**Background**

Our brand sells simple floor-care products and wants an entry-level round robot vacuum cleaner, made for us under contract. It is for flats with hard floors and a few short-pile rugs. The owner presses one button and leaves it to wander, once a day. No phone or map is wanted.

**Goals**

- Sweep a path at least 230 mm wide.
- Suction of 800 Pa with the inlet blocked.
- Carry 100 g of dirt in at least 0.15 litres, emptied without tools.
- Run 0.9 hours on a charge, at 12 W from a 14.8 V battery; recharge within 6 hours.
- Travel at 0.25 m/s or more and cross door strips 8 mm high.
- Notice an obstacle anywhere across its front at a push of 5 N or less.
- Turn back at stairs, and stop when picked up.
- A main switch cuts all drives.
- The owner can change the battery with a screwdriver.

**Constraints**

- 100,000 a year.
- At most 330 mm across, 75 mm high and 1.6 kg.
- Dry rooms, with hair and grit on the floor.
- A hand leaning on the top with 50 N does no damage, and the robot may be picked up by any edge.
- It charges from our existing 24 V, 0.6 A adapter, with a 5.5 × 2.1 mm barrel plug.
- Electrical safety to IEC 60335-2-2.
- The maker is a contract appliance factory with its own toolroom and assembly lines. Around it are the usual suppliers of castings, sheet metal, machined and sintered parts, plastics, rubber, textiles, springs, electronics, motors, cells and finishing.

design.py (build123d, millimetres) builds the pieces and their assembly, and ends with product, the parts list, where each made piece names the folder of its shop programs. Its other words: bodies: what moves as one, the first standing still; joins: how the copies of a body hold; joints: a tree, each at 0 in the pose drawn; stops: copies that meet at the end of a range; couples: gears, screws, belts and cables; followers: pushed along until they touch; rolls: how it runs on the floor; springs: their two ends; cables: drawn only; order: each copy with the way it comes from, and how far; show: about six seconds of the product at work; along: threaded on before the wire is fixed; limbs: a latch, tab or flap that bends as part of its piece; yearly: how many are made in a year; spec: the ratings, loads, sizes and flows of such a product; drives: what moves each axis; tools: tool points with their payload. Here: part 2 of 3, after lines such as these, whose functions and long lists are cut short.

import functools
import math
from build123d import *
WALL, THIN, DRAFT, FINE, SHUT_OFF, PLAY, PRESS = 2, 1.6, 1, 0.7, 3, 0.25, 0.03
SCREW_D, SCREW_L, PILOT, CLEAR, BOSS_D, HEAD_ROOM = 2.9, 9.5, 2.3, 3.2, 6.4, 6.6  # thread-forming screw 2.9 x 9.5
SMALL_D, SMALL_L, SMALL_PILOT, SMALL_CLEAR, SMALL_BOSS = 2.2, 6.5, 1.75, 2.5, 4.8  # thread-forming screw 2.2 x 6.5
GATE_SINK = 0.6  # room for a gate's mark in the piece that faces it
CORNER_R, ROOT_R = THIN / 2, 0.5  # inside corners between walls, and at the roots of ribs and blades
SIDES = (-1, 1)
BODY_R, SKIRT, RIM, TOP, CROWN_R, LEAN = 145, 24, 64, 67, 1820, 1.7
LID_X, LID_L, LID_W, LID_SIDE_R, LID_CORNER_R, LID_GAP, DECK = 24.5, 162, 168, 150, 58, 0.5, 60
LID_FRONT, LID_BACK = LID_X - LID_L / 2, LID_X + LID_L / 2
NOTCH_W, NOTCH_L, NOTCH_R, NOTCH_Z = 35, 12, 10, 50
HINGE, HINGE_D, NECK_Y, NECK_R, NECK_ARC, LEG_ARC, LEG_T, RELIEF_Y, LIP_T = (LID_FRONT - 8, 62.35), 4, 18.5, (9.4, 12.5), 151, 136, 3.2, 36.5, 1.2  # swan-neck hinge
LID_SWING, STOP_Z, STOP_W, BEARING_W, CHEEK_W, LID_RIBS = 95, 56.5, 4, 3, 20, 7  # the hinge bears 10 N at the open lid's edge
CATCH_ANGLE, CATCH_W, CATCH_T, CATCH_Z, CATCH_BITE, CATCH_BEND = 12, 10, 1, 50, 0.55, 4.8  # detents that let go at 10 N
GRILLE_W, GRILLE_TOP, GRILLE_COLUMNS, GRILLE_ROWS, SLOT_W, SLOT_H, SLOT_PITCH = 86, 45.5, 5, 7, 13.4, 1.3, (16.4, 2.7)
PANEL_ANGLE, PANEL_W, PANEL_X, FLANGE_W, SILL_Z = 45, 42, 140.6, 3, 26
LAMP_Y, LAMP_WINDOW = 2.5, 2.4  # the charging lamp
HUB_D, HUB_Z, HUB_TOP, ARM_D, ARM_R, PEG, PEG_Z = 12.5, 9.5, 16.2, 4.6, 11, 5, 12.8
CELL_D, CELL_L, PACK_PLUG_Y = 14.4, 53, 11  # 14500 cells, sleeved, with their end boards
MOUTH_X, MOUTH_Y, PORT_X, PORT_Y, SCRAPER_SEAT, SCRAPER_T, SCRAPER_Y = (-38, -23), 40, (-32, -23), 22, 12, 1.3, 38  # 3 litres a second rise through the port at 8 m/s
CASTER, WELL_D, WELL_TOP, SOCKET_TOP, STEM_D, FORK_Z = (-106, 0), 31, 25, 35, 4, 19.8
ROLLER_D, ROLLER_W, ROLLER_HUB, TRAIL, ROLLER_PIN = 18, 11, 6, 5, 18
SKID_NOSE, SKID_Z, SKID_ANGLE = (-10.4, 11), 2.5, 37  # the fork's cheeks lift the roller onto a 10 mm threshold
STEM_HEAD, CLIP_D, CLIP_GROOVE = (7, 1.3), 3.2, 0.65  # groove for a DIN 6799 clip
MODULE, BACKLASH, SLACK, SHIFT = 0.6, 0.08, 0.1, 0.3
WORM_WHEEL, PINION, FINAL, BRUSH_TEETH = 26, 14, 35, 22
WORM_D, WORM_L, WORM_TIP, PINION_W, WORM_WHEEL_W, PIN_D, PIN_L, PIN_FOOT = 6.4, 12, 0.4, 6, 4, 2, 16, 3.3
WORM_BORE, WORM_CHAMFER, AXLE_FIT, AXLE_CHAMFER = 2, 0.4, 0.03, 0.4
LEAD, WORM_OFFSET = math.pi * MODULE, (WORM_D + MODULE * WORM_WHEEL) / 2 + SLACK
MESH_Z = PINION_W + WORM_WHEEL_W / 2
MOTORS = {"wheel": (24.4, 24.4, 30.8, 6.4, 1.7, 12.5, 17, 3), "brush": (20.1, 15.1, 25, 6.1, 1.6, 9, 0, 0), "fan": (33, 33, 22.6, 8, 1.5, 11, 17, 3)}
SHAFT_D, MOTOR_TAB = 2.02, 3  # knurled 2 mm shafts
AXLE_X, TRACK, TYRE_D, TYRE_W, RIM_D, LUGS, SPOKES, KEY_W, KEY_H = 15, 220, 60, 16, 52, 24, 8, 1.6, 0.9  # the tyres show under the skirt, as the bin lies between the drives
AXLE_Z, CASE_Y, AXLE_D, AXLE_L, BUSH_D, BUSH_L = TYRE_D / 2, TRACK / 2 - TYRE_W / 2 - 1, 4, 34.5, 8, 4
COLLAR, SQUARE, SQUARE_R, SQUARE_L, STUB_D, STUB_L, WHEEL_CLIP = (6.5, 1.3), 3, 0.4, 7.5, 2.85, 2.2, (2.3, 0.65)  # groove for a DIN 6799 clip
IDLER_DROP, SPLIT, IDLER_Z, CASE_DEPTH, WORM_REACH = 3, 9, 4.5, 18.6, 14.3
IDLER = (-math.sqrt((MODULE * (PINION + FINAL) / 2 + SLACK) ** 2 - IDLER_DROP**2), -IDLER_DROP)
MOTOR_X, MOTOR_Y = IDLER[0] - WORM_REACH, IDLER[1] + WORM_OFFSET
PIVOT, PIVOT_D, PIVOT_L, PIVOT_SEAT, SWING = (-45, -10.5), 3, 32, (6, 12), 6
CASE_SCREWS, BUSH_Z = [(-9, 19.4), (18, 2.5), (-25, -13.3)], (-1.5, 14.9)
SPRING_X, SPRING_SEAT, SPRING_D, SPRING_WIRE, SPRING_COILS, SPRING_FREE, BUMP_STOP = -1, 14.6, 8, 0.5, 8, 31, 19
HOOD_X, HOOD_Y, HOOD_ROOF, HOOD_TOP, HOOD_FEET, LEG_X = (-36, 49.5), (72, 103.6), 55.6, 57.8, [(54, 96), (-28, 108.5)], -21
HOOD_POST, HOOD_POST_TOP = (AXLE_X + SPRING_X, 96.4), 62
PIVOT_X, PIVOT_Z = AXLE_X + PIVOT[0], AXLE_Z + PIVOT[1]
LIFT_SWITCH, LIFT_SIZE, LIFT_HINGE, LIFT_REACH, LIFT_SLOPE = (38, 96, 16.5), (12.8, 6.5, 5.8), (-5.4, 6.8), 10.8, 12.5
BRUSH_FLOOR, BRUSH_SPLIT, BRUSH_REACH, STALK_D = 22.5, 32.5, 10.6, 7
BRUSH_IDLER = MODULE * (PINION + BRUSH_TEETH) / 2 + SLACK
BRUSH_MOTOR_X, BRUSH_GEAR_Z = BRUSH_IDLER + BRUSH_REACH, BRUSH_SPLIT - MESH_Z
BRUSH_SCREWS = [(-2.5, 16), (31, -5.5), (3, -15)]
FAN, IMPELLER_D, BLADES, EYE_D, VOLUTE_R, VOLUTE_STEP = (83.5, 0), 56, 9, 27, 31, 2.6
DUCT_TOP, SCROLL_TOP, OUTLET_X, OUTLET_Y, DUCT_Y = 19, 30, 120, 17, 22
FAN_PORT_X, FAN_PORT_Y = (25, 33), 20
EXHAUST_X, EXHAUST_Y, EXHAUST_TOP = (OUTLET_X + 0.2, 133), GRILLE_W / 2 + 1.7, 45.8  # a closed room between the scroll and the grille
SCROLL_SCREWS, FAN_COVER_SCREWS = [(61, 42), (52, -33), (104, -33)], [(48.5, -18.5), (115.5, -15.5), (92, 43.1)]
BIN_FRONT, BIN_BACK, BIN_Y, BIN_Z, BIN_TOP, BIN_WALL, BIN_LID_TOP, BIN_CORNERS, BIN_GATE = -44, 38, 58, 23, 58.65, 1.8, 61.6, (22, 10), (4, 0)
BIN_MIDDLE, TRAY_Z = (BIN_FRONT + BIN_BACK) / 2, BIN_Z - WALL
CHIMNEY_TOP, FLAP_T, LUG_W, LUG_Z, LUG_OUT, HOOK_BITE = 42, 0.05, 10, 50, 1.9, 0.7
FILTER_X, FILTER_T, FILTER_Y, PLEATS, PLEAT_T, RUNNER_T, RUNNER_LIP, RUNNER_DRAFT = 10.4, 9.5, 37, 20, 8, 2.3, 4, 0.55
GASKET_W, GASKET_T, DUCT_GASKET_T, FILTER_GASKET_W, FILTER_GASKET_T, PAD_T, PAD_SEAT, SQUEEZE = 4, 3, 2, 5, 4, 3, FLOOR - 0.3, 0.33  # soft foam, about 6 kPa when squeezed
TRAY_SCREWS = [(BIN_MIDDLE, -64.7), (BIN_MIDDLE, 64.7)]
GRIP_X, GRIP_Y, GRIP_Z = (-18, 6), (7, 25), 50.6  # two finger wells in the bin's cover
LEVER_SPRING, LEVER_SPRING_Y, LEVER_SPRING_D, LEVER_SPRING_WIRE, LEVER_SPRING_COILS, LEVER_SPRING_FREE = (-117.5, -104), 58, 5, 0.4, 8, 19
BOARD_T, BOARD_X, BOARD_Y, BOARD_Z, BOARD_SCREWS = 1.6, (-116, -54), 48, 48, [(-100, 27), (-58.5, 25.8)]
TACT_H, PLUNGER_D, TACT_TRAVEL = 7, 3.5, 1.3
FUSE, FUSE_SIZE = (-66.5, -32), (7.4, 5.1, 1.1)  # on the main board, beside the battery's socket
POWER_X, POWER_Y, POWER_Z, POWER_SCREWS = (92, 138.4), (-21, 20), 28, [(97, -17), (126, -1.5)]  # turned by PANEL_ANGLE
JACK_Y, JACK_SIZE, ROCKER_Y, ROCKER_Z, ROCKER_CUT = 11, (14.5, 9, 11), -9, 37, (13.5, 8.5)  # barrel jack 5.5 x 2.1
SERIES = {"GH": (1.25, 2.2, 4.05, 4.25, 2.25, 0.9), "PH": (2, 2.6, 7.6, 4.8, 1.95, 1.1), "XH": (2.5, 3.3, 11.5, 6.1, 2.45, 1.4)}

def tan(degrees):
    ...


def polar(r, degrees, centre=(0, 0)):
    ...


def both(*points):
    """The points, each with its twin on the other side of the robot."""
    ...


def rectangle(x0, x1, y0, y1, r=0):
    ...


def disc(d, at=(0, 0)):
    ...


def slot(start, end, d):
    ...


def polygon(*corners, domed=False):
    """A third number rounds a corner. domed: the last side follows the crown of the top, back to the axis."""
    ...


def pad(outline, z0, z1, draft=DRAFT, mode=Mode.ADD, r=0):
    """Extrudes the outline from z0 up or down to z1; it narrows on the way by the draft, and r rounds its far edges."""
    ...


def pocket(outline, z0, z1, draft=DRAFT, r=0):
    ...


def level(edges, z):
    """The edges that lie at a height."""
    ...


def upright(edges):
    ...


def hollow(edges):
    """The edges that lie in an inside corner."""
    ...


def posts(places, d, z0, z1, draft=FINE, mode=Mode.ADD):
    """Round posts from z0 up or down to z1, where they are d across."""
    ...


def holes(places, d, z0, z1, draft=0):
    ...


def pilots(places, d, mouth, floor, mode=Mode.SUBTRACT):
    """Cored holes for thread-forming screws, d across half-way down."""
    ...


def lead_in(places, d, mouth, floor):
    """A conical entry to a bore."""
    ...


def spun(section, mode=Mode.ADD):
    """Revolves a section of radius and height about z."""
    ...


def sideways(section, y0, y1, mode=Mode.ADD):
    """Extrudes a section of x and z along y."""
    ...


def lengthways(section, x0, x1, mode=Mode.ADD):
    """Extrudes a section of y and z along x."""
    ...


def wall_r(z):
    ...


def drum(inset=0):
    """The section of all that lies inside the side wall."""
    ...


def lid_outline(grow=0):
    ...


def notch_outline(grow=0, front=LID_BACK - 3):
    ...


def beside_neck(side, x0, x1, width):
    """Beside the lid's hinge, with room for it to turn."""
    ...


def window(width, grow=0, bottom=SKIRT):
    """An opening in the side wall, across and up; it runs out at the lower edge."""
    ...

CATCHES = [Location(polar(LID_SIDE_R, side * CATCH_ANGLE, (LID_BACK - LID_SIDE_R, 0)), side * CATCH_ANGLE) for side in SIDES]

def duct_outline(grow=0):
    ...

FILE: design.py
def make_caster_fork():
    half, relief, (nose_x, nose_z) = ROLLER_W / 2 + 0.3, ROLLER_HUB / 2 + 0.5, SKID_NOSE
    with BuildPart() as fork:
        posts([(0, 0)], WELL_D - 3, FORK_Z, FORK_Z + WALL, 0)
        posts([(0, 0)], STEM_D + 2 * WALL, FORK_Z, WELL_TOP, DRAFT)
        with BuildPart():
            sideways(polygon((nose_x - 0.2, FORK_Z + 1), (nose_x, nose_z, 2), (nose_x + (nose_z - SKID_Z) / tan(SKID_ANGLE), SKID_Z, 4), (TRAIL + 3.5, SKID_Z, 3), (TRAIL + 5.5, FORK_Z + 1)), -ROLLER_PIN / 2, ROLLER_PIN / 2)
            pad(rectangle(-WELL_D, WELL_D, -ROLLER_PIN / 2, ROLLER_PIN / 2), FORK_Z + 1, 0, FINE, Mode.INTERSECT)
            pocket(rectangle(-WELL_D, WELL_D, -half - 0.1, half + 0.1), 0, FORK_Z + 1, FINE)
            pocket(rectangle(TRAIL - relief, TRAIL + relief, -half - 0.1 - GATE_SINK, half + 0.1 + GATE_SINK), 0, ROLLER_D / 2 + relief, FINE)  # room for the gate's mark on the roller's hub
        holes([(0, 0)], STEM_D - 0.08, FORK_Z, WELL_TOP)
        sideways(disc(PIN_D - PRESS, (TRAIL, ROLLER_D / 2)), -WELL_D, WELL_D, Mode.SUBTRACT)
    return fork.part


def make_caster_roller():
    r, half, bore = ROLLER_D / 2, ROLLER_W / 2, PIN_D / 2 + 0.08
    side = [(r - 0.9, half, 0.8), (r - 2.6, half), (r - 2.7, 1), (ROLLER_HUB / 2, 1), (ROLLER_HUB / 2 - 0.1, half), (bore, half)]
    with BuildPart() as roller:
        spun(polygon((r + 0.06, 0, 8), *side, *[(x, -z, *rest) for x, z, *rest in side[::-1]]))
    return roller.part


STEM_GROOVE = SOCKET_TOP + 0.2 - FORK_Z
STEM_L = STEM_GROOVE + 2.3


def make_caster_stem():
    r, (head, high), groove_top = STEM_D / 2, STEM_HEAD, STEM_GROOVE + CLIP_GROOVE
    with BuildPart() as stem:
        spun(polygon((0, -high), (head / 2, -high, 0.4), (head / 2, 0, 0.3), (r, 0), (r, STEM_GROOVE), (CLIP_D / 2, STEM_GROOVE), (CLIP_D / 2, groove_top), (r, groove_top),
                     (r, STEM_L - 0.4), (r - 0.4, STEM_L), (0, STEM_L)))
    return stem.part


def make_switch_panel():
    back, (_, wide, high), jack_z = PANEL_X - 1.8, JACK_SIZE, POWER_Z + BOARD_T
    with BuildPart() as panel:
        extrude(Plane.YZ.offset(PANEL_X) * window(PANEL_W, -0.2, SILL_Z), BODY_R - PANEL_X, dir=(1, 0, 0), taper=DRAFT)
        spun(drum(0.2), Mode.INTERSECT)
        extrude(Plane.YZ.offset(BODY_R) * window(PANEL_W, -1.7, SILL_Z - 1), BODY_R - PANEL_X, dir=(-1, 0, 0), taper=DRAFT, mode=Mode.SUBTRACT)
        lengthways(window(PANEL_W, FLANGE_W - 1, SILL_Z), back, PANEL_X)
        lengthways(rectangle(ROCKER_Y - ROCKER_CUT[0] / 2, ROCKER_Y + ROCKER_CUT[0] / 2, ROCKER_Z - ROCKER_CUT[1] / 2, ROCKER_Z + ROCKER_CUT[1] / 2), back, PANEL_X, Mode.SUBTRACT)
        lengthways(rectangle(JACK_Y - wide / 2 - PLAY, JACK_Y + wide / 2 + PLAY, jack_z - PLAY, jack_z + high + PLAY), back, PANEL_X, Mode.SUBTRACT)
        lengthways(disc(LAMP_WINDOW, (LAMP_Y, jack_z + 0.8)), back, PANEL_X, Mode.SUBTRACT)
    return panel.part


def gear(teeth, shift=0):
    """Involute teeth of 20 degrees, the first on +x."""
    pitch = MODULE * teeth / 2
    base, tip, root = pitch * math.cos(math.radians(20)), pitch + MODULE * (1 + shift), pitch - MODULE * (1.25 - shift)

    def involute(r):
        pressure = math.acos(min(base / r, 1))
        return math.tan(pressure) - pressure

    def half(r):
        return math.degrees((math.pi / 2 + 2 * shift * tan(20) - BACKLASH / MODULE) / teeth + involute(pitch) - involute(r))

    start = max(base, root + 0.1)
    flank = (start, (start + tip) / 2, tip)
    with BuildSketch() as outline:
        with BuildLine():
            for k in range(teeth):
                middle = 360 * k / teeth
                rising, falling = ([polar(r, middle + way * half(r)) for r in flank] for way in SIDES)
                ThreePointArc(*rising)
                Line(rising[-1], falling[-1])
                ThreePointArc(*falling)
                Polyline(falling[0], polar(root, middle + half(root)), polar(root, middle + 360 / teeth - half(root)), polar(start, middle + 360 / teeth - half(start)))
        make_face()
    return outline.sketch


WORM_R, WORM_ROOT = WORM_D / 2 + MODULE, WORM_D / 2 - 1.25 * MODULE


def make_worm():
    """One start, right-handed."""
    wide = WORM_TIP / 2 + (WORM_R + 0.2 - WORM_ROOT) * tan(20)
    with BuildPart() as groove:
        with BuildSketch(Plane.XZ):
            add(polygon((WORM_ROOT, -WORM_TIP / 2), (WORM_R + 0.2, -wide), (WORM_R + 0.2, wide), (WORM_ROOT, WORM_TIP / 2)))
        with BuildLine():
            Helix(LEAD, LEAD, WORM_D / 2)
        sweep(is_frenet=True)
    with BuildPart() as worm:
        with Locations(Rot(0, 0, 90)):
            bore, edge = WORM_BORE / 2, WORM_CHAMFER
            spun(polygon((bore, 0), (WORM_R - edge, 0), (WORM_R, edge), (WORM_R, WORM_L - edge), (WORM_R - edge, WORM_L), (bore + 0.15, WORM_L), (bore, WORM_L - 0.15)))
        for k in range(-1, math.ceil(WORM_L / LEAD) + 1):
            add(Pos(0, 0, k * LEAD) * groove.part, mode=Mode.SUBTRACT)
    return worm.part


def make_compound_gear():
    top = PINION_W + WORM_WHEEL_W
    with BuildPart() as compound:
        pad(gear(PINION, SHIFT), 0, PINION_W, 0)
        pad(gear(WORM_WHEEL), PINION_W, top, 0)  # straight teeth, with backlash for the worm's lead angle
        spun(polygon((2.5, top), (2.6, top - 2.2), (5.4, top - 2.2), (5.5, top)), Mode.SUBTRACT)
        holes([(0, 0)], PIN_D + 0.15, 0, top)
    return compound.part


WHEEL_FACE = -TYRE_W - 1
AXLE_END = WHEEL_FACE + 0.5  # the axle's own heights count from here
COLLAR_Z = BUSH_Z[0] + BUSH_L + 0.2
GEAR_SEAT, SQUARE_TOP = COLLAR_Z + COLLAR[1], STUB_L + SQUARE_L
AXLE_KNURL = (GEAR_SEAT + 1.5 - AXLE_END, BUSH_Z[1] - 1.5 - AXLE_END)


def make_final_gear():
    """At its height in the gear case; it is pressed up to the axle's collar."""
    low, high, top = IDLER_Z + 0.3, IDLER_Z + PINION_W - 0.4, BUSH_Z[1] - 0.2
    with BuildPart() as final:
        pad(gear(FINAL, -SHIFT), low, high, 0)
        spun(polygon((3.8, high), (3.8, low + WALL), (7.7, low + WALL), (7.8, high)), Mode.SUBTRACT)
        pad(disc(8), low + 1, top)
        pad(disc(7.6), low, GEAR_SEAT, 0)
        holes([(0, 0)], AXLE_D - 0.08, 0, CASE_DEPTH)
        lead_in([(0, 0)], AXLE_D - 0.08, GEAR_SEAT, GEAR_SEAT + 0.9)
    return final.part


def make_axle():
    """Its only knurl lies under the gear, between the bushes; the square that drives the wheel passes freely through a bush."""
    r, edge, stub, (collar, thick), (groove, wide) = (AXLE_D - AXLE_FIT) / 2, AXLE_CHAMFER, STUB_D / 2, COLLAR, WHEEL_CLIP
    low = COLLAR_Z - AXLE_END
    with BuildPart() as axle:
        spun(polygon((0, 0), (stub - 0.3, 0), (stub, 0.3), (stub, STUB_L - 0.3 - wide), (groove / 2, STUB_L - 0.3 - wide), (groove / 2, STUB_L - 0.3), (stub, STUB_L - 0.3), (stub, SQUARE_TOP),
                     (r, SQUARE_TOP), (r, low), (collar / 2, low, 0.3), (collar / 2, low + thick, 0.3), (r, low + thick), (r, AXLE_L - edge), (r - edge, AXLE_L), (0, AXLE_L)))
        pad(rectangle(-SQUARE / 2, SQUARE / 2, -SQUARE / 2, SQUARE / 2, SQUARE_R), STUB_L, SQUARE_TOP, 0)
    return axle.part


CLIP_ROOM, CLIP_SEAT, SQUARE_SEAT = 14.8, AXLE_END - WHEEL_FACE + STUB_L - 0.2, AXLE_END - WHEEL_FACE + SQUARE_TOP


def make_wheel():
    """It slides onto the axle up to the shoulder behind the square, and a clip in its recess keeps it there."""
    r, half, hub = RIM_D / 2, SQUARE / 2 + 0.02, TYRE_W - 1.8
    with BuildPart() as wheel:
        spun(polygon((0, 0), (r + 1.5, 0, 0.5), (r + 1.5, 1.2), (r + 0.13, 1.2), (r - 0.13, TYRE_W, 0.5), (r - 1.7, TYRE_W), (r - 1.95, WALL, 0.6), (9.6, WALL), (9, CLIP_SEAT + WALL), (0, CLIP_SEAT + WALL)))
        with PolarLocations(0, SPOKES):
            pad(rectangle(3, r - 1, -0.75, 0.75), 1, TYRE_W - 3)
        with PolarLocations(0, SPOKES, 180 / SPOKES):  # keys for the tyre
            pad(rectangle(r - 1, r + KEY_H, -KEY_W / 2, KEY_W / 2), 1, TYRE_W - 1.5, FINE)
        posts([(0, 0)], 7.4, CLIP_SEAT + 1, hub, DRAFT)
        holes([(0, 0)], CLIP_ROOM, 0, CLIP_SEAT, 12)
        for end in (0, SQUARE_SEAT):  # the square hole fits at its waist
            pocket(rectangle(-half, half, -half, half, SQUARE_R - 0.1), CLIP_SEAT + SQUARE_L / 2, end, -FINE)
        holes([(0, 0)], AXLE_D + 0.02, hub, SQUARE_SEAT)
        lead_in([(0, 0)], AXLE_D + 0.02, hub, hub - 1.2)
    return wheel.part


def make_tyre():
    middle, inner, r = (1.2 + TYRE_W) / 2, RIM_D / 2 - 0.4, TYRE_D / 2
    with BuildPart() as tyre:
        spun(polygon((inner, 1.2), (r - 0.6, 1.2), (r, 1.8), (r, TYRE_W - 0.6), (r - 0.6, TYRE_W), (inner, TYRE_W)))
        with PolarLocations(0, SPOKES, 180 / SPOKES):
            pocket(rectangle(inner - 1, RIM_D / 2 + KEY_H, -KEY_W / 2, KEY_W / 2), TYRE_W, 0, 0)
        for end, start in ((0, 0), (TYRE_W, 180 / LUGS)):  # two staggered rows of grooves
            with PolarLocations(0, LUGS, start):
                pocket(polygon((r - 1.2, -0.9), (r + 0.5, -1.5), (r + 0.5, 1.5), (r - 1.2, 0.9)), end, middle, 0)
    return tyre.part


def case_outline(grow=0):
    """The room for the wheel's gears."""
    front = MOTOR_X + WALL
    with BuildSketch() as outline:
        add(polygon((front, -4.2), (-19.5, -12.3, 8), (12.2, -12.3, 11.9), (12.2, 12.3, 11.9), (-5.5, 12.3), (-21.5, 20.2, 3), (front, 20.2)))
        if grow:
            offset(amount=grow, kind=Kind.INTERSECTION)
    return outline.sketch


def ears(places, d, toward, z0, z1, draft):
    """Lugs for screws, each tied to the wall."""
    for x, y in places:
        pad(slot((x, y), polar(4, math.degrees(math.atan2(toward[1] - y, toward[0] - x)), (x, y)), d), z0, z1, draft)


def spring_seat(z):
    """Half of the suspension spring's seat and peg, from the split to z."""
    pad(rectangle(SPRING_X - 4.6, SPRING_X + 4.6, SPRING_SEAT - 2, SPRING_SEAT), SPLIT, z, FINE)
    with BuildPart() as peg:
        sideways(disc(6, (SPRING_X, SPLIT)), SPRING_SEAT - 1, BUMP_STOP)
        pad(disc(4 * TYRE_D), SPLIT, z, 0, Mode.INTERSECT)
    add(peg.part)


def make_right_gear_case():
    worm_z, (pitch, thread) = IDLER_Z + MESH_Z, MOTORS["wheel"][6:]
    with BuildPart() as case:
        pad(slot(PIVOT, (MOTOR_X + 5, PIVOT[1]), 9.6), SPLIT, 0)  # the arm, a channel
        pocket(rectangle(PIVOT[0] + 5.2, MOTOR_X + 0.6, PIVOT[1] - 3.1, PIVOT[1] + 3.1, 1), SPLIT, WALL)
        pad(case_outline(WALL), SPLIT, 0)
        pad(case_outline(WALL / 2 - 0.03), SPLIT, SPLIT + 1, 0)  # lip that locates the cover
        ears(CASE_SCREWS, SMALL_BOSS, (-6, 0), SPLIT, WALL, DRAFT)
        spring_seat(WALL)
        pocket(case_outline(), SPLIT + 1, WALL)
        pad(rectangle(MOTOR_X, MOTOR_X + WALL + 0.1, MOTOR_Y - 13, MOTOR_Y + 13.5), SPLIT - 1, worm_z + 9.5, FINE)  # the motor's flange
        pocket(rectangle(MOTOR_X - 5, MOTOR_X + 0.2, MOTOR_Y - 12.6, MOTOR_Y + 16), -1, 2 * CASE_DEPTH, 0)
        posts([PIVOT], 6.6, SPLIT - 1, CASE_Y - HOOD_Y[0] - 2.5)
        posts([PIVOT], 6.6, 1, -0.3, 0)
        posts([(0, 0)], BUSH_D + 2 * THIN, 1, BUSH_Z[0] + BUSH_L, 0)
        posts([(0, 0)], BUSH_D + 2 * THIN, 1, BUSH_Z[0] - 1, DRAFT)
        posts([IDLER], 5, 1, IDLER_Z - 0.2, DRAFT)
        holes([(0, 0)], BUSH_D - PRESS, SPLIT, BUSH_Z[0])
        lead_in([(0, 0)], BUSH_D - PRESS, BUSH_Z[0] + BUSH_L, BUSH_Z[0] + BUSH_L - 1.1)
        holes([(0, 0)], AXLE_D + 1, SPLIT, -TYRE_W)
        holes([IDLER], PIN_D - PRESS, SPLIT, IDLER_Z - PIN_FOOT)
        holes([PIVOT], PIVOT_D - 2 * PRESS, -1, PIVOT_L)
        for mouth, seat in ((-1, PIVOT_SEAT[0]), (PIVOT_L, PIVOT_SEAT[1])):
            holes([PIVOT], PIVOT_D + 0.5, mouth, seat, FINE)
        pilots(CASE_SCREWS, SMALL_PILOT, SPLIT, SPLIT - 5.6)
        lengthways(disc(MOTORS["wheel"][3] + 0.1, (MOTOR_Y, worm_z)), MOTOR_X - 1, MOTOR_X + WALL + 0.5, Mode.SUBTRACT)
        for way in SIDES:
            lengthways(disc(thread + 0.3, (MOTOR_Y + way * pitch / 2, worm_z)), MOTOR_X - 1, MOTOR_X + WALL + 0.5, Mode.SUBTRACT)
    return case.part


def flange_notch(grow=0):
    """The cover ends at the motor's flange; its end leans, as the halves of its mould shut along it."""
    pocket(rectangle(2 * MOTOR_X, MOTOR_X + WALL + 0.2 + grow, MOTOR_Y - 17 - grow, TYRE_D), SPLIT - 1, CASE_DEPTH + 1, -SHUT_OFF)


def make_right_gear_cover():
    roof = CASE_DEPTH - 1.8
    with BuildPart() as cover:
        pad(case_outline(WALL), SPLIT, CASE_DEPTH, r=WALL - 0.2)
        ears(CASE_SCREWS, SMALL_BOSS, (-6, 0), SPLIT, SPLIT + WALL, 0)
        spring_seat(CASE_DEPTH - WALL)
        pocket(case_outline(), SPLIT, roof, r=CORNER_R)
        pocket(case_outline(WALL / 2 + 0.03), SPLIT, SPLIT + 1.2, 0)
        flange_notch()
        posts([(0, 0)], BUSH_D + 2 * THIN, roof + 1, BUSH_Z[1], 0)
        posts([(0, 0)], BUSH_D + 2 * THIN, roof + 1, BUSH_Z[1] + BUSH_L + THIN, DRAFT)
        posts([IDLER], 5, roof + 1, IDLER_Z + PINION_W + WORM_WHEEL_W + 0.2, DRAFT)
        fillet([edge for z in (roof, CASE_DEPTH) for root in cover.faces().filter_by_position(Axis.Z, z - 0.01, z + 0.01).filter_by(Plane.XY)[0].inner_wires() for edge in root.edges()], ROOT_R)
        holes([(0, 0)], BUSH_D - PRESS, SPLIT, BUSH_Z[1] + BUSH_L)
        lead_in([(0, 0)], BUSH_D - PRESS, BUSH_Z[1], BUSH_Z[1] + 1.1)
        holes([IDLER], PIN_D + 0.05, SPLIT, IDLER_Z - PIN_FOOT + PIN_L + 0.2)
        holes(CASE_SCREWS, SMALL_CLEAR, SPLIT, CASE_DEPTH)
    return cover.part


def hood_openings(grow=0):
    """The wheel cover is open toward the motor, and toward the wheel; these edges lean, as the halves of its mould shut along them."""
    for opening in (rectangle(HOOD_X[0] - 10, HOOD_X[0] - 0.1 + grow, 0, BODY_R), rectangle(LEG_X - grow, HOOD_X[1] + 3, CASE_Y - 0.2 - grow, BODY_R)):
        pocket(opening, PIVOT_Z - 1, TOP, -SHUT_OFF)


def make_right_wheel_cover():
    (x0, x1), (y0, y1), peg = HOOD_X, HOOD_Y, [(AXLE_X + SPRING_X, CASE_Y - SPLIT)]
    with BuildPart() as hood:
        pad(polygon((x0 - 3, y0), (x1, y0, 4), (x1, y1), (x0 - 3, y1)), PIVOT_Z, HOOD_TOP, FINE)
        for (x, y), root in zip(HOOD_FEET, ((x1 - 1, HOOD_FEET[0][1]), (HOOD_FEET[1][0], y1 - 1))):
            pad(slot((x, y), root, 8), PIVOT_Z, PIVOT_Z + WALL, 0)
        pocket(polygon((x0 - 6, y0 + WALL), (x1 - WALL, y0 + WALL, 2), (x1 - WALL, y1 - WALL), (x0 - 6, y1 - WALL)), PIVOT_Z, HOOD_ROOF, FINE, CORNER_R)
        hood_openings()
        posts(peg, 6, HOOD_ROOF + 1, AXLE_Z + BUMP_STOP, DRAFT)  # guides the spring, and is the upper stop
        posts([HOOD_POST], 3.4, HOOD_TOP - 1, HOOD_POST_TOP, DRAFT)  # takes a heavy push on the shell
        holes(peg, 2.8, TOP, AXLE_Z + BUMP_STOP + WALL, DRAFT)
        holes(HOOD_FEET, CLEAR, PIVOT_Z, PIVOT_Z + WALL)
        sideways(disc(PIVOT_D + 0.2, (PIVOT_X, PIVOT_Z)), y0 - 1, y1 + 0.5, Mode.SUBTRACT)
    return hood.part


def mirrored(make, plane):
    with BuildPart() as twin:
        add(make())
        mirror(about=plane, mode=Mode.REPLACE)
    return twin.part


def make_left_gear_case():
    return mirrored(make_right_gear_case, Plane.YZ)


def make_left_gear_cover():
    return mirrored(make_right_gear_cover, Plane.YZ)


def make_left_wheel_cover():
    return mirrored(make_right_wheel_cover, Plane.XZ)


def coil(d, wire, length):
    with BuildPart() as spring:
        spun(rectangle(d / 2 - wire, d / 2, 0, length))
    return spring.part


def make_suspension_spring():
    return coil(SPRING_D, SPRING_WIRE, HOOD_ROOF - AXLE_Z - SPRING_SEAT)


def make_lever_spring():
    return coil(LEVER_SPRING_D, LEVER_SPRING_WIRE, LEVER_SPRING[1] - LEVER_SPRING[0])


BRUSH_MOTOR_END = BRUSH_MOTOR_X + MOTORS["brush"][2]


def brush_outline(grow=0):
    """The room for a brush's gears and motor."""
    back, low, high = BRUSH_MOTOR_END + 0.15, WORM_OFFSET - 10.3, WORM_OFFSET + 10.3
    with BuildSketch() as outline:
        add(polygon((-8, -9.2, 7.5), (BRUSH_MOTOR_X - 1, -9.2, 8), (BRUSH_MOTOR_X + 1, low), (back, low, 0.5), (back, high, 0.5), (BRUSH_MOTOR_X - 1.5, high, 0.5),
                    (BRUSH_MOTOR_X - 3, WORM_OFFSET + 4.7), (6, WORM_OFFSET + 4.7, 2), (-8, 5, 7)))
        if grow:
            offset(amount=grow, kind=Kind.INTERSECTION)
    return outline.sketch

def brush_half(way):
    """What the case (-1) and the cover (1) of a brush drive share: walls, lugs and the motor's cradle."""
    d, flats, _, boss = MOTORS["brush"][:4]
    inside, outside = BRUSH_SPLIT + way * (BRUSH_SPLIT - BRUSH_FLOOR - THIN), BRUSH_SPLIT + way * (BRUSH_SPLIT - BRUSH_FLOOR)
    pad(brush_outline(THIN), BRUSH_SPLIT, outside)
    ears(BRUSH_SCREWS[::2], 8, (4, 0), BRUSH_SPLIT, BRUSH_SPLIT + way * THIN, 0)
    ears(BRUSH_SCREWS[1:2], 8, (BRUSH_SCREWS[1][0], 0), BRUSH_SPLIT, BRUSH_SPLIT + way * THIN, 0)
    pocket(brush_outline(), BRUSH_SPLIT, inside)
    pad(rectangle(BRUSH_MOTOR_X - THIN, BRUSH_MOTOR_X + 0.05, WORM_OFFSET - 6.5, WORM_OFFSET + d / 2 + 0.9), inside + way, BRUSH_SPLIT, FINE)
    for x in (BRUSH_MOTOR_X + 4, BRUSH_MOTOR_END - 8):
        pad(rectangle(x, x + THIN, WORM_OFFSET - 6, WORM_OFFSET + 6), inside + way, BRUSH_SPLIT + way * flats / 2, 0)
    lengthways(disc(boss + 0.1, (WORM_OFFSET, BRUSH_SPLIT)), BRUSH_MOTOR_X - THIN - 0.1, BRUSH_MOTOR_END + 3, Mode.SUBTRACT)
    for side in SIDES:
        lengthways(disc(3.4, (WORM_OFFSET + side * d / 3, BRUSH_SPLIT)), BRUSH_MOTOR_END - 1, BRUSH_MOTOR_END + 3, Mode.SUBTRACT)  # its terminals
    holes(BRUSH_SCREWS, CLEAR, BRUSH_SPLIT, outside)


def make_brush_case():
    with BuildPart() as case:
        brush_half(-1)
        posts([(0, 0)], STALK_D + 2 * THIN + 0.2, BRUSH_FLOOR + 1, HUB_TOP + 0.5)  # bush for the stalk
        posts([(0, 0)], STALK_D + 2 * THIN, BRUSH_FLOOR + 1, BRUSH_GEAR_Z, 0)
        posts([(BRUSH_IDLER, 0)], 5, BRUSH_FLOOR + 1, BRUSH_GEAR_Z - 0.15, 0)
        posts([(BRUSH_IDLER, 0)], 5, BRUSH_FLOOR + 1, BRUSH_FLOOR - 3, DRAFT)
        holes([(0, 0)], STALK_D + 0.2, BRUSH_SPLIT, HUB_TOP, FINE)
        holes([(BRUSH_IDLER, 0)], PIN_D - PRESS, BRUSH_SPLIT, BRUSH_GEAR_Z - PIN_FOOT)
    return case.part


BRUSH_GEAR_TOP = BRUSH_GEAR_Z + PINION_W - 1  # the worm wheel passes over the gate's mark on this face


def make_brush_cover():
    roof, pin_top = 2 * BRUSH_SPLIT - BRUSH_FLOOR - 1, BRUSH_GEAR_Z - PIN_FOOT + PIN_L + 0.2
    with BuildPart() as cover:
        brush_half(1)
        posts([(0, 0)], 3.9, roof, BRUSH_GEAR_TOP + 0.2)  # journal and thrust face for the brush's gear
        posts([(0, 0)], 2.9, BRUSH_SPLIT, BRUSH_GEAR_TOP - 2.7, 0)
        posts([(BRUSH_IDLER, 0)], 4.4, roof, BRUSH_SPLIT + WORM_WHEEL_W / 2 + 0.2)
        holes([(BRUSH_IDLER, 0)], PIN_D + 0.05, BRUSH_SPLIT, pin_top)
        holes([(0, 0), (BRUSH_IDLER, 0)], 1.7, roof + 1, pin_top + 1.2, DRAFT)  # coring
    return cover.part


def make_brush_gear():
    with BuildPart() as stalk:
        pad(gear(BRUSH_TEETH, -SHIFT), BRUSH_GEAR_Z, BRUSH_GEAR_TOP, 0)
        posts([(0, 0)], STALK_D, BRUSH_GEAR_Z, HUB_TOP)
        pad(rectangle(-PEG / 2, PEG / 2, -PEG / 2, PEG / 2, 0.8), HUB_TOP, PEG_Z)
        holes([(0, 0)], 2.9, BRUSH_GEAR_TOP, PEG_Z + 7.5, FINE)
        pilots([(0, 0)], SMALL_PILOT, PEG_Z, PEG_Z + 6)
    return stalk.part


def volute(grow=0, end=OUTLET_X):
    """A spiral of four arcs, clockwise from the tongue, and its outlet."""
    step, (x, y) = VOLUTE_STEP / 2, FAN
    centres = [(x + step, y - step), (x - step, y - step), (x - step, y + step), (x + step, y + step)]
    radii = [VOLUTE_R + grow + k * VOLUTE_STEP for k in range(4)]
    tongue = math.degrees(math.asin((OUTLET_Y - grow + step) / radii[0]))
    with BuildSketch() as outline:
        with BuildLine():
            for centre, r, start, stop in zip(centres, radii, (tongue, 0, -90, -180), (0, -90, -180, -270)):
                ThreePointArc(*[polar(r, angle, centre) for angle in (start, (start + stop) / 2, stop)])
            top = polar(radii[3], 90, centres[3])
            Polyline(top, (end, top[1]), (end, OUTLET_Y - grow), polar(radii[0], tongue, centres[0]))
        make_face()
    return outline.sketch


def fan_port(grow=0):
    return rectangle(FAN_PORT_X[0] - grow, FAN_PORT_X[1] + grow, -FAN_PORT_Y - grow, FAN_PORT_Y + grow, 2 + grow)


def inlet_port(grow=0):
    return rectangle(PORT_X[0] - grow, PORT_X[1] + grow, -PORT_Y - grow, PORT_Y + grow, 3 + grow)


def make_scroll():
    with BuildPart() as scroll:
        pad(volute(1.8), DUCT_TOP, SCROLL_TOP, FINE)
        pad(rectangle(FAN_PORT_X[0] - 7, FAN[0] - VOLUTE_R + 6, -DUCT_Y - 5, DUCT_Y + 5, 4), DUCT_TOP, TRAY_Z, 0)  # roof of the duct from the bin
        fillet(hollow(level(scroll.edges(), TRAY_Z)), CORNER_R)
        ears(SCROLL_SCREWS, 8, FAN, DUCT_TOP, TRAY_Z, 0)
        posts(FAN_COVER_SCREWS, SMALL_BOSS, DUCT_TOP, SCROLL_TOP)
        pocket(volute(0, OUTLET_X + 2), SCROLL_TOP, TRAY_Z, FINE, CORNER_R)
        holes([FAN], EYE_D, DUCT_TOP, TRAY_Z)
        pocket(fan_port(), DUCT_TOP, TRAY_Z, 0)
        holes(SCROLL_SCREWS, CLEAR, DUCT_TOP, TRAY_Z)
        pilots(FAN_COVER_SCREWS, SMALL_PILOT, SCROLL_TOP, TRAY_Z)
    return scroll.part


def make_fan_cover():
    (d, _, _, boss, _, _, pitch, thread), front = MOTORS["fan"], EXHAUST_X[0]
    with BuildPart() as cover:
        pad(volute(1.7), SCROLL_TOP, SCROLL_TOP + WALL, 0)
        posts(FAN_COVER_SCREWS, SMALL_BOSS + 1, SCROLL_TOP, SCROLL_TOP + WALL, 0)
        posts([FAN], d + 3.4, SCROLL_TOP + 1, SCROLL_TOP + 5, DRAFT)
        with BuildPart():  # front and roof of the exhaust
            sideways(polygon((front - 1, SCROLL_TOP), (front + 1.6, SCROLL_TOP), (front + 1.9, EXHAUST_TOP, CORNER_R), (BODY_R, EXHAUST_TOP), (BODY_R, EXHAUST_TOP + THIN),
                             (front + 0.1, EXHAUST_TOP + THIN, CORNER_R + THIN), (front - 0.2, SCROLL_TOP + WALL, ROOT_R), (front - 1, SCROLL_TOP + WALL)), -GRILLE_W, GRILLE_W)
            pad(rectangle(0, 2 * BODY_R, 1.5 - EXHAUST_Y, EXHAUST_Y - 1.5), TOP, SCROLL_TOP, FINE, Mode.INTERSECT)
            pad(disc(2 * (wall_r(EXHAUST_TOP) - WALL - THIN - 0.5)), SCROLL_TOP, TOP, 0, Mode.INTERSECT)
        holes([FAN], d + 0.4, TOP, SCROLL_TOP + WALL, DRAFT)
        fillet(hollow(level(cover.edges().filter_by(GeomType.CIRCLE), SCROLL_TOP + WALL)), ROOT_R)
        holes([FAN], boss + 0.1, SCROLL_TOP, TOP)
        holes([(FAN[0] + way * pitch / 2, FAN[1]) for way in SIDES], thread + 0.3, SCROLL_TOP, TOP)
        holes(FAN_COVER_SCREWS, SMALL_CLEAR, SCROLL_TOP, TOP)
    return cover.part


def make_impeller():
    """Turns clockwise, seen from above; its blades curve backward."""
    r, top, dished, low = IMPELLER_D / 2, SCROLL_TOP - 1, SCROLL_TOP - 3.2, TRAY_Z + 0.8
    seat, nose = SCROLL_TOP + WALL - MOTORS["fan"][5], DUCT_TOP + 0.4
    with BuildSketch() as blade:
        SlotArc(Edge.make_three_point_arc(polar(13, 0), polar(20.5, 33), polar(r - 1.4, 54)), 1.4)
    with BuildPart() as blades:
        with PolarLocations(0, BLADES):
            pad(blade.sketch, top, low)
        spun(polygon((0, top + 1), (0, dished - 0.5), (12, dished - 0.5), (16, top - 0.5), (r, top - 0.5), (r, top + 1)), Mode.SUBTRACT)
    with BuildPart() as impeller:
        spun(polygon((0, dished), (0, nose), (2.6, nose, 1), (2.9, dished - 1.5, 1.5), (12.4, dished - 1.5, 4), (16.4, top - 1.5, 2.5), (r, top - 1.5), (r, top), (16, top, 4), (12, dished, 2.5)))
        add(blades.part)
        fillet(impeller.edges(Select.NEW), ROOT_R)
        holes([(0, 0)], SHAFT_D - 0.04, top, seat)  # the shaft's end bottoms in the hub
        lead_in([(0, 0)], SHAFT_D - 0.04, dished, dished - 0.8)
    return impeller.part


def bin_outline(grow=0):
    front, back, half, (nose, tail) = BIN_FRONT - grow, BIN_BACK + grow, BIN_Y + grow, BIN_CORNERS
    return polygon((front, -half, nose + grow), (back, -half, tail + grow), (back, half, tail + grow), (front, half, nose + grow))


def bin_well(grow=0):
    """Room for the bin, with a bay at each side for its cover's hooks and the tray's screws."""
    with BuildSketch() as outline:
        add([bin_outline(2.5 + grow), rectangle(BIN_MIDDLE - 14 - grow, BIN_MIDDLE + 14 + grow, -BIN_Y - 11.5 - grow, BIN_Y + 11.5 + grow, 6 + grow)])
        fillet([outline.vertices().sort_by_distance((BIN_MIDDLE + way * (14 + grow), y, 0))[0] for way in SIDES for _, y in both((0, BIN_Y + 2.5 + grow))], 2.6 - grow)
    return outline.sketch


def notch_well(grow=0):
    """Room for the finger, behind the lid."""
    with BuildSketch() as outline:
        add(notch_outline(WALL + 0.3 + grow, LID_BACK - 3.2 - grow))
        fillet(outline.vertices().group_by(Axis.X)[0], 1.2 + grow)
    return outline.sketch


def make_bin_tray():
    under, (pin_x, pin_z) = DECK - WALL, HINGE
    with BuildPart() as tray:
        pad(lid_outline(3.5), under, DECK, 0)
        pad(notch_well(THIN + 1), under, DECK, 0)
        for well, bottom in ((bin_well, TRAY_Z), (notch_well, NOTCH_Z - 2)):
            pad(well(THIN), DECK, bottom, r=CORNER_R + THIN)
        fillet(hollow(level(tray.edges(), under)), CORNER_R)
        pad(rectangle(pin_x - 4, BIN_FRONT, -NECK_Y - CHEEK_W, NECK_Y + CHEEK_W, 1), DECK, STOP_Z, 0)  # cheeks for the lid's stop
        fillet(hollow(level(tray.edges(), STOP_Z)), CORNER_R)
        for well, floor in ((bin_well, BIN_Z), (notch_well, NOTCH_Z - 0.3)):
            pocket(well(), DECK, floor, r=CORNER_R)
        pocket(inlet_port(GASKET_W + 0.6), TRAY_Z, BIN_Z, 0)
        pocket(fan_port(GASKET_W + 0.6), TRAY_Z, BIN_Z, 0)
        holes(TRAY_SCREWS, CLEAR, TRAY_Z, BIN_Z)
        holes([BIN_GATE], 8, BIN_Z, BIN_Z - GATE_SINK, 30)  # room for the mark of the bin's sprue
        pocket(rectangle(-BODY_R, pin_x + NECK_R[1] + 0.5, -NECK_Y - PLAY, NECK_Y + PLAY), DECK, STOP_Z, 0)
        for side in SIDES:  # bearings for the lid's pins; the shell closes them
            pad(beside_neck(side, pin_x - 4, pin_x + 4, BEARING_W), DECK, pin_z + 1)
            sideways(slot(HINGE, (pin_x, TOP), HINGE_D + 0.2), 0, side * LID_W, Mode.SUBTRACT)
        with Locations(*[Location((LID_BACK + 5.5, 0), angle) for angle in (0, 90)]):  # a leg over the fan takes a push on the lid
            pad(rectangle(-5, 5, -0.85, 0.85), NOTCH_Z - 1, SCROLL_TOP + WALL + PLAY, FINE)
        fillet(hollow(upright(tray.edges(Select.NEW))), ROOT_R)
        with Locations(*CATCHES):  # keepers for the lid's catches
            pad(rectangle(-0.5, 2.7, -CATCH_W / 2, CATCH_W / 2), under + 1, CATCH_Z, SHUT_OFF)
            pocket(rectangle(-4, PLAY + (DECK - CATCH_Z) * tan(5), -CATCH_W / 2 - 1, CATCH_W / 2 + 1), DECK, CATCH_Z - 1, 5)
    return tray.part


def make_bin():
    floor, low = BIN_Z + BIN_WALL, BIN_Z + 1
    with BuildPart() as dust_bin:
        pad(bin_outline(), BIN_TOP, BIN_Z)
        pocket(bin_outline(-BIN_WALL), BIN_TOP, floor)
        pad(rectangle(PORT_X[0] - 2.4, PORT_X[1] + BIN_WALL, -PORT_Y - BIN_WALL, PORT_Y + BIN_WALL, 4.5), low, CHIMNEY_TOP)  # dirt comes up through this chimney
        pocket(inlet_port(), BIN_Z, CHIMNEY_TOP)
        front, back, y = FILTER_X, FILTER_X + FILTER_T + (1 - SQUEEZE) * FILTER_GASKET_T, FILTER_Y + 0.15
        guide = [(front - RUNNER_T, y - 2.5), (front, y - 2.5), (front, y), (back, y), (back, y - RUNNER_LIP), (back + RUNNER_T, y - RUNNER_LIP), (back + RUNNER_T, y),
                 (BIN_BACK - 0.9, y), (BIN_BACK - 0.9, y + RUNNER_T), (front - RUNNER_T, y + RUNNER_T)]
        for side in SIDES:
            pad(polygon(*[(x, side * y) for x, y in guide]), low, BIN_TOP, RUNNER_DRAFT)  # the filter slides into these walls
            pad(rectangle(BIN_MIDDLE - LUG_W / 2, BIN_MIDDLE + LUG_W / 2, side * (BIN_Y - 1), side * (BIN_Y + LUG_OUT)), BIN_TOP, LUG_Z)
        fillet(hollow(upright(dust_bin.edges())).filter_by_position(Axis.X, front - 1, BIN_BACK), ROOT_R)
        for x0, x1, high in ((front - 1.6, front - 0.1, 1.8), (back, back + RUNNER_T, RUNNER_LIP)):
            pad(rectangle(x0, x1, -y - 1, y + 1), low, floor + high, RUNNER_DRAFT)
        dirty, _, clean = dust_bin.faces().filter_by_position(Axis.Z, floor - 0.1, floor + 0.1).sort_by(Axis.X)
        fillet(dirty.edges() + clean.edges(), CORNER_R)
        fillet(level(dust_bin.edges(), floor).sort_by_distance((back - 1, 0, floor))[0], ROOT_R - 0.2)
        pocket(fan_port(), BIN_Z, floor + 1, 0)
    return dust_bin.part


def finger_well(side, grow=0):
    return rectangle(GRIP_X[0] - grow, GRIP_X[1] + grow, side * (GRIP_Y[0] - grow), side * (GRIP_Y[1] + grow), 5 + grow)


def make_bin_cover():
    under, half, hook = BIN_LID_TOP - THIN, LUG_W / 2, LUG_Z - 0.02
    arm_y, tip = LUG_OUT + 0.2, LUG_OUT - (BIN_TOP - LUG_Z) * tan(DRAFT) - HOOK_BITE
    with BuildPart() as cover:
        pad(bin_outline(1.8), BIN_TOP - 2, BIN_LID_TOP)
        pocket(bin_outline(0.3), BIN_TOP - 2, under, r=ROOT_R)
        for side in SIDES:
            pocket(rectangle(BIN_MIDDLE - half - 1, BIN_MIDDLE + half + 1, side * BIN_Y, side * (BIN_Y + 4)), BIN_Z, under, 0)
            pad(rectangle(BIN_MIDDLE - half - 4, BIN_MIDDLE + half + 4, side * BIN_Y, side * (BIN_Y + 6), 1.5), under, BIN_LID_TOP, 0)  # thumb tab, to open the bin
            pad(finger_well(side, THIN), under, GRIP_Z - THIN, r=CORNER_R + THIN)
            fillet(level(cover.edges(Select.LAST), under), CORNER_R)
            pocket(finger_well(side), BIN_LID_TOP, GRIP_Z, r=CORNER_R)
            fillet(level(cover.edges(Select.LAST), BIN_LID_TOP), CORNER_R + THIN)
            pocket(rectangle(BIN_MIDDLE - half, BIN_MIDDLE + half, side * (BIN_Y + 0.3), side * (BIN_Y + arm_y + 0.15)), under, BIN_LID_TOP, 0)
            with BuildPart():  # snap hook
                arm = [(arm_y + 0.15, under), (arm_y, hook), (tip, hook), (tip, hook - 0.6), (arm_y + 0.25, hook - 3), (arm_y + 1.15, hook - 3), (arm_y + 1.35, under)]
                lengthways(polygon(*[(side * (BIN_Y + y), z) for y, z in arm]), BIN_MIDDLE - half, BIN_MIDDLE + half)
                pad(rectangle(BIN_MIDDLE - half + 0.3, BIN_MIDDLE + half - 0.3, -BODY_R, BODY_R), under, BIN_Z, SHUT_OFF, Mode.INTERSECT)
    return cover.part


def make_cover_gasket():
    with BuildPart() as gasket:
        with BuildSketch():
            add(bin_outline(0.1))
            add(bin_outline(-GASKET_W), mode=Mode.SUBTRACT)
            add(rectangle(FILTER_X - 2, BIN_BACK - 1, -FILTER_Y - 3.5, FILTER_Y + 3.5, 1))  # over the filter and its walls
            add(rectangle(FILTER_X + FILTER_T + FILTER_GASKET_T + 0.5, BIN_BACK - GASKET_W, 3 - FILTER_Y, FILTER_Y - 3, 1), mode=Mode.SUBTRACT)
        extrude(amount=WALL)
    return gasket.part


def port_gasket(port):
    with BuildPart() as gasket:
        with BuildSketch():
            add(port(GASKET_W))
            add(port(), mode=Mode.SUBTRACT)
        extrude(amount=GASKET_T)
    return gasket.part


def make_inlet_gasket():
    return port_gasket(inlet_port)


def make_fan_gasket():
    return port_gasket(fan_port)


def make_duct_gasket():
    with BuildPart() as gasket:
        with BuildSketch():
            add(duct_outline(GASKET_W - 1))
            add(duct_outline(-1), mode=Mode.SUBTRACT)
        extrude(amount=DUCT_GASKET_T)
    return gasket.part


def make_flap():
    with BuildPart() as flap:
        pad(rectangle(PORT_X[0] - 2.2, PORT_X[1] + 1.5, -PORT_Y - 1.5, PORT_Y + 1.5, 2), 0, FLAP_T, 0)
    return flap.part


FILTER_H = BIN_TOP - BIN_Z - BIN_WALL


def make_filter_frame():
    """Lies on its grid, which faces the dirt."""
    with BuildPart() as frame:
        pad(rectangle(-FILTER_Y, FILTER_Y, -FILTER_H / 2, FILTER_H / 2, 1), 0, FILTER_T, FINE)
        pocket(rectangle(WALL - FILTER_Y, FILTER_Y - WALL, WALL - FILTER_H / 2, FILTER_H / 2 - WALL, 0.5), FILTER_T, 1.2, FINE)
        with GridLocations(13.6, 14.2, 5, 2):
            pocket(rectangle(-6, 6, -6.3, 6.3, 1), 0, 1.2, 0)
        for side in SIDES:  # these make up for the draft of the bin's walls, so that the gasket is squeezed evenly
            pad(slot((side * (FILTER_Y - 1.2), FILTER_H / 2 - 5), (side * (FILTER_Y - 1.2), FILTER_H / 2 - 2), 1.6), 0, -0.25, 30)
    return frame.part


def make_filter_screen():
    # the mesh is drawn as a solid sheet
    with BuildPart() as screen:
        pad(rectangle(WALL + 0.2 - FILTER_Y, FILTER_Y - WALL - 0.2, WALL + 0.2 - FILTER_H / 2, FILTER_H / 2 - WALL - 0.2, 0.5), 0, 0.3, 0)
    return screen.part


def make_filter():
    # the fleece, which lets air through, is drawn as a solid sheet
    half, high = FILTER_Y - WALL + 0.03, FILTER_H / 2 - WALL + 0.03
    folds = [((half - 0.5) * (k / PLEATS - 1), (PLEAT_T - 1) * (k % 2)) for k in range(2 * PLEATS + 1)]
    with BuildPart() as pleats:
        sideways(polygon(*folds, *[(x, z + 0.9) for x, z in folds[::-1]]), 0.5 - high, high - 0.5)
        with BuildPart():  # sealed edges
            pad(rectangle(-half, half, -high, high, 0.5), PLEAT_T, 0, FINE)
            pocket(rectangle(1 - half, half - 1, 1 - high, high - 1), 0, PLEAT_T, 0)
    return pleats.part


def make_filter_gasket():
    with BuildPart() as gasket:
        with BuildSketch():
            RectangleRounded(2 * FILTER_Y - 0.2, FILTER_H, 1)
            RectangleRounded(2 * (FILTER_Y - FILTER_GASKET_W) - 0.4, FILTER_H - 2 * FILTER_GASKET_W - 0.2, 1, mode=Mode.SUBTRACT)
        extrude(amount=FILTER_GASKET_T)
    return gasket.part


def make_main_board():
    with BuildPart() as board:
        pad(rectangle(*BOARD_X, -BOARD_Y, BOARD_Y, 2), 0, BOARD_T, 0)
        holes(both(*BOARD_SCREWS), SMALL_CLEAR + 0.2, 0, BOARD_T)
    return board.part


def make_power_board():
    with BuildPart() as board:
        pad(rectangle(*POWER_X, *POWER_Y, 2), 0, BOARD_T, 0)
        holes(POWER_SCREWS, CLEAR, 0, BOARD_T)
        for back, y, (dx, dy) in ((13.7, 0, (0, 1)), (7.7, 0, (0, 1)), (10.7, 4.7, (1, 0))):  # for the jack's blades
            pocket(slot((PANEL_X - back - dx, JACK_Y + y - dy), (PANEL_X - back + dx, JACK_Y + y + dy), 1), 0, BOARD_T, 0)
    return board.part


# Bought parts; their threads, knurls and grooves are drawn plain


def pan_screw(d, length, head, high, tip):
    with BuildPart() as screw:
        spun(polygon((0, -length), (d / 2 - tip * 0.3, -length), (d / 2, tip - length), (d / 2, 0), (head / 2, 0), (head / 2, high, high / 2), (0, high)))
        with PolarLocations(0, 2, 0, 180):
            pocket(rectangle(-d / 2, d / 2, -d / 10, d / 10), high, high / 3, 0)
    return screw.part


def make_screw():
    return pan_screw(SCREW_D, SCREW_L, 5.5, 2.4, 2.3)


def make_small_screw():
    return pan_screw(SMALL_D, SMALL_L, 4.2, 1.8, 1.8)


def make_motor_screw():
    return pan_screw(3, 5, 5.6, 2.4, 0.4)


def dowel(d, length):
    with BuildPart() as pin:
        Cylinder(d / 2, length, align=(Align.CENTER, Align.CENTER, Align.MIN))
        chamfer(pin.edges().filter_by(GeomType.CIRCLE), d / 10)
    return pin.part


def make_gear_pin():
    return dowel(PIN_D, PIN_L)


def make_pivot_pin():
    return dowel(PIVOT_D, PIVOT_L)


def make_roller_pin():
    return dowel(PIN_D, ROLLER_PIN)


def make_bush():
    with BuildPart() as bush:
        spun(rectangle(AXLE_D / 2, BUSH_D / 2, 0, BUSH_L))
        chamfer(bush.edges().filter_by(GeomType.CIRCLE), 0.2)
    return bush.part


def e_clip(groove, outer, thick):
    gap, mouth = 0.42 * groove, 0.69 * groove
    with BuildPart() as clip:
        with BuildSketch():
            Circle(outer / 2)
            Circle(groove / 2, mode=Mode.SUBTRACT)
            add(polygon((0, -gap), (groove / 3, -gap), (outer * 0.57, -mouth), (outer * 0.57, mouth), (groove / 3, gap), (0, gap)), mode=Mode.SUBTRACT)
        extrude(amount=thick)
    return clip.part


def make_caster_clip():
    return e_clip(CLIP_D, 7, 0.6)


def make_wheel_clip():
    return e_clip(WHEEL_CLIP[0], 6, 0.6)


def motor_can(kind):
    d, flats, length, boss, boss_h, _, pitch, thread = MOTORS[kind]
    with BuildPart() as can:
        spun(polygon((SHAFT_D / 2 + 0.02, boss_h), (boss / 2, boss_h, 0.3), (boss / 2, 0), (d / 2, 0, 0.9), (d / 2, 4 - length), (d / 2 - 0.4, 4 - length), (d / 2 - 0.4, -length),
                     (3, -length), (3, -length - 1.5), (0, -length - 1.5), (0, -6), (SHAFT_D / 2 + 0.02, -6)))
        if flats < d:
            pad(rectangle(-d, d, -flats / 2, flats / 2), boss_h, -2 * length, 0, Mode.INTERSECT)
        for way in SIDES:
            pad(rectangle(way * d / 3 - 0.2, way * d / 3 + 0.2, -1, 1), -length, -length - MOTOR_TAB, 0)
        if pitch:
            holes([(-pitch / 2, 0), (pitch / 2, 0)], thread, 0, -4)
    return can.part


def motor_shaft(kind):
    with BuildPart() as shaft:
        spun(polygon((0, -5.9), (SHAFT_D / 2, -5.9), (SHAFT_D / 2, MOTORS[kind][5] - 0.3), (SHAFT_D / 2 - 0.3, MOTORS[kind][5]), (0, MOTORS[kind][5])))
    return shaft.part


def make_wheel_motor():
    return motor_can("wheel")


def make_wheel_motor_shaft():
    return motor_shaft("wheel")


def make_brush_motor():
    return motor_can("brush")


def make_brush_motor_shaft():
    return motor_shaft("brush")


def make_fan_motor():
    return motor_can("fan")


def make_fan_motor_shaft():
    return motor_shaft("fan")


PACK_SOCKET = Location((0, PACK_PLUG_Y, CELL_D - 0.5), 180)


def make_battery():
    plugged = socket("XH", 3)
    with BuildPart() as pack:
        with BuildSketch(Plane.XZ):
            with GridLocations(CELL_D - 0.1, CELL_D - 0.1, 2, 2):
                Circle(CELL_D / 2 + 0.05)
            Rectangle(CELL_D, CELL_D)
        extrude(amount=CELL_L / 2 - 1.5, both=True)
        pad(rectangle(-5, 5, 1.5 - CELL_L / 2, CELL_L / 2 - 1.5), 0, CELL_D - 0.5, 0)  # protection board
        add(PACK_SOCKET * plugged)
        for side in SIDES:  # insulating ends
            sideways(rectangle(0.2 - CELL_D, CELL_D - 0.2, 0.2 - CELL_D, CELL_D - 0.2, CELL_D / 2), side * (CELL_L / 2 - 1.5), side * CELL_L / 2)
    return pack.part


def make_diode():
    with BuildPart() as diode:
        spun(polygon((0, 0), (1.9, 0), (1.9, 1), (1.5, 1), (1.5, 5.2, 1.45), (0, 5.2)))
        for way in SIDES:
            pad(rectangle(-0.25, 0.25, way * 1.25 - 0.25, way * 1.25 + 0.25), 0, -4, 0)
    return diode.part


def make_beam_switch():
    with BuildPart() as fork:
        lengthways(polygon((-6.5, 0), (6.5, 0), (6.5, 10.5), (2.5, 10.5), (2.5, 2.8), (-2.5, 2.8), (-2.5, 10.5), (-6.5, 10.5)), -3, 3)
    return fork.part


def make_start_switch():
    with BuildPart() as body:
        pad(rectangle(-3, 3, -3, 3), 0, 3.5, 0)
        with GridLocations(7.4, 4.5, 2, 2):
            pad(rectangle(-0.8, 0.8, -0.35, 0.35), 0, 0.3, 0)
        holes([(0, 0)], PLUNGER_D + 0.2, 3.5, 2.7 - TACT_TRAVEL)
    return body.part


def make_start_switch_plunger():
    with BuildPart() as plunger:
        posts([(0, 0)], PLUNGER_D, 2.7, TACT_H, 0)
    return plunger.part


def make_resettable_fuse():
    long, wide, high = FUSE_SIZE
    with BuildPart() as fuse:
        pad(rectangle(-long / 2, long / 2, -wide / 2, wide / 2), 0, high, 0)
    return fuse.part


def make_lift_switch():
    long, high, thick = LIFT_SIZE
    with BuildPart() as case:
        pad(rectangle(-long / 2, long / 2, 0, high), -thick / 2, thick / 2, 0)
        holes([(-3.25, 1.5), (3.25, 1.5)], 2, -thick, thick)
        for way in SIDES:  # eyes for the lever
            pad(slot(LIFT_HINGE, (LIFT_HINGE[0], high - 1), 1.9), way * 1.7, way * thick / 2, 0)
        holes([LIFT_HINGE], 1.3, -2.6, 2.6)
        pocket(rectangle(-2.8, -0.2, high - 2.8, high), -0.85, 0.85, 0)
        for x in (-5.08, 0, 5.08):
            pad(rectangle(x - 0.25, x + 0.25, -3.5, 0), -0.6, 0.6, 0)
    return case.part


def make_lift_switch_lever():
    with BuildPart() as lever:
        with Locations(Location(LIFT_HINGE, LIFT_SLOPE)):
            Cylinder(0.6, 5)
            pad(rectangle(0, LIFT_REACH, -0.15, 0.15), -1.6, 1.6, 0)
        sideways(disc(1.6, (-1.5, 0)), LIFT_SIZE[1] - 1, LIFT_HINGE[1] + 0.8)
    return lever.part


def make_main_switch():
    long, wide = ROCKER_CUT
    with BuildPart() as housing:
        pad(rectangle(-7.5, 7.5, -5.25, 5.25, 1), 0, 1.5, 0)
        pad(rectangle(0.15 - long / 2, long / 2 - 0.15, 0.15 - wide / 2, wide / 2 - 0.15), 0, -10.5, 0)
        for way in SIDES:  # snap wedges
            sideways(polygon((way * (long / 2 - 0.2), -1.85), (way * (long / 2 + 0.5), -2.2), (way * (long / 2 - 0.2), -6.8)), -1.9, 1.9)
        pocket(rectangle(-5.6, 5.6, -3.4, 3.4), 1.5, -4, 0)
        sideways(disc(1.3, (0, 0.75)), -3.85, 3.85, Mode.SUBTRACT)
        for x in (0, 5):
            pad(rectangle(x - 0.4, x + 0.4, -1.4, 1.4), -10.5, -16.5, 0)
    return housing.part


def make_main_switch_rocker():
    with BuildPart() as rocker:
        sideways(disc(10.9), -3.25, 3.25)
        sideways(polygon((0, 1.05), (5.45, 2.1), (5.45, -2), (-5.45, -2), (-5.45, 2.1)), -4, 4, Mode.INTERSECT)
        sideways(disc(1.2), -3.8, 3.8)
    return rocker.part


def make_jack():
    """Its mouth lies at x = 0."""
    long, wide, high = JACK_SIZE
    with BuildPart() as jack:
        lengthways(rectangle(-wide / 2, wide / 2, 0, high), -3.5, 0)
        lengthways(polygon((-wide / 2, 0), (wide / 2, 0), (wide / 2, high - 0.5, 4), (-wide / 2, high - 0.5, 4)), -long, -3.5)
        lengthways(disc(6.4, (0, 6.5)), -9.5, 0, Mode.SUBTRACT)
        lengthways(disc(2, (0, 6.5)), -9.5, -1)
    return jack.part


def socket(series, pins):
    """A side-entry socket; the leads leave toward +y from y = 0."""
    # it is drawn in one with its plug, which pulls out
    pitch, _, long, high, beyond, _ = SERIES[series]
    half = (pins - 1) * pitch / 2 + beyond
    with BuildPart() as pair:
        pad(rectangle(-half, half, -2 - long, -2), 0, high, 0)
        pad(rectangle(0.55 - half, half - 0.55, -2, -0.8), 0.9, high - 0.6, 0)
        pad(rectangle(0.05 - half, half - 0.05, -0.8, 0), 0.5, high - 0.2, 0)
        pocket(rectangle(1.65 - half, half - 1.65, -2 - long / 2, -2), high - 0.6, high, 0)  # keyway
    return pair.part


def make_signal_socket_2_way():
    return socket("GH", 2)


def make_socket_2_way():
    return socket("PH", 2)


def make_socket_3_way():
    return socket("PH", 3)


def make_socket_4_way():
    return socket("PH", 4)


def make_power_socket_2_way():
    return socket("XH", 2)


def make_power_socket_3_way():
    return socket("XH", 3)


def make_power_socket_5_way():
    return socket("XH", 5)


# Places


def facing(origin, z_dir, x_dir=None):
    return Plane(origin=origin, x_dir=x_dir, z_dir=z_dir).location


def point(place, x=0, y=0, z=0):
    return [round(value, 3) for value in (place * Pos(x, y, z)).position]


def heading(place, x=0, y=0, z=1):
    return [round(value, 4) for value in (place * Pos(x, y, z)).position - place.position]


def from_above(places, z):
    return [Pos(x, y, z) for x, y in places]


def from_below(places, z):
    return [Pos(x, y, z) * Rot(180, 0, 0) for x, y in places]


def gear_train(frame, idler, z, reach, start, teeth, turned=0):
    """Places of a worm drive whose output gear turns about the frame's z, with all teeth in mesh."""
    way, line = math.copysign(1, idler[0]), math.degrees(math.atan2(-idler[1], -idler[0]))
    angle = line - ((turned - line - 180) * teeth - 180) / PINION
    motor = frame * facing((idler[0] + way * reach, idler[1] + WORM_OFFSET, z + MESH_Z), (-way, 0, 0), (0, -1, 0))
    spin = -360 * (reach - start) / LEAD - way * WORM_WHEEL * (angle - 90)
    return {"frame": frame, "output": frame * Rot(0, 0, turned), "idler": frame * Location((*idler, z), angle), "motor": motor, "worm": motor * Location((0, 0, start), spin),
            "ratios": (-teeth / PINION, -way * WORM_WHEEL)}


def in_case(side, x=0, y=0, z=0):
    """A place in the left (-1) or right (1) wheel module; its z points inward."""
    return facing((AXLE_X + x, side * (CASE_Y - z), AXLE_Z + y), (0, -side, 0), (side, 0, 0))


UP, DOWN, FORWARD, BACKWARD = [0, 0, 1], [0, 0, -1], [-1, 0, 0], [1, 0, 0]
HANDS = list(zip((1, 2), SIDES, ("left", "right")))
WHEEL_DRIVES = [gear_train(in_case(side), (side * IDLER[0], IDLER[1]), IDLER_Z, WORM_REACH - 0.2, 5.5, FINAL) for side in SIDES]
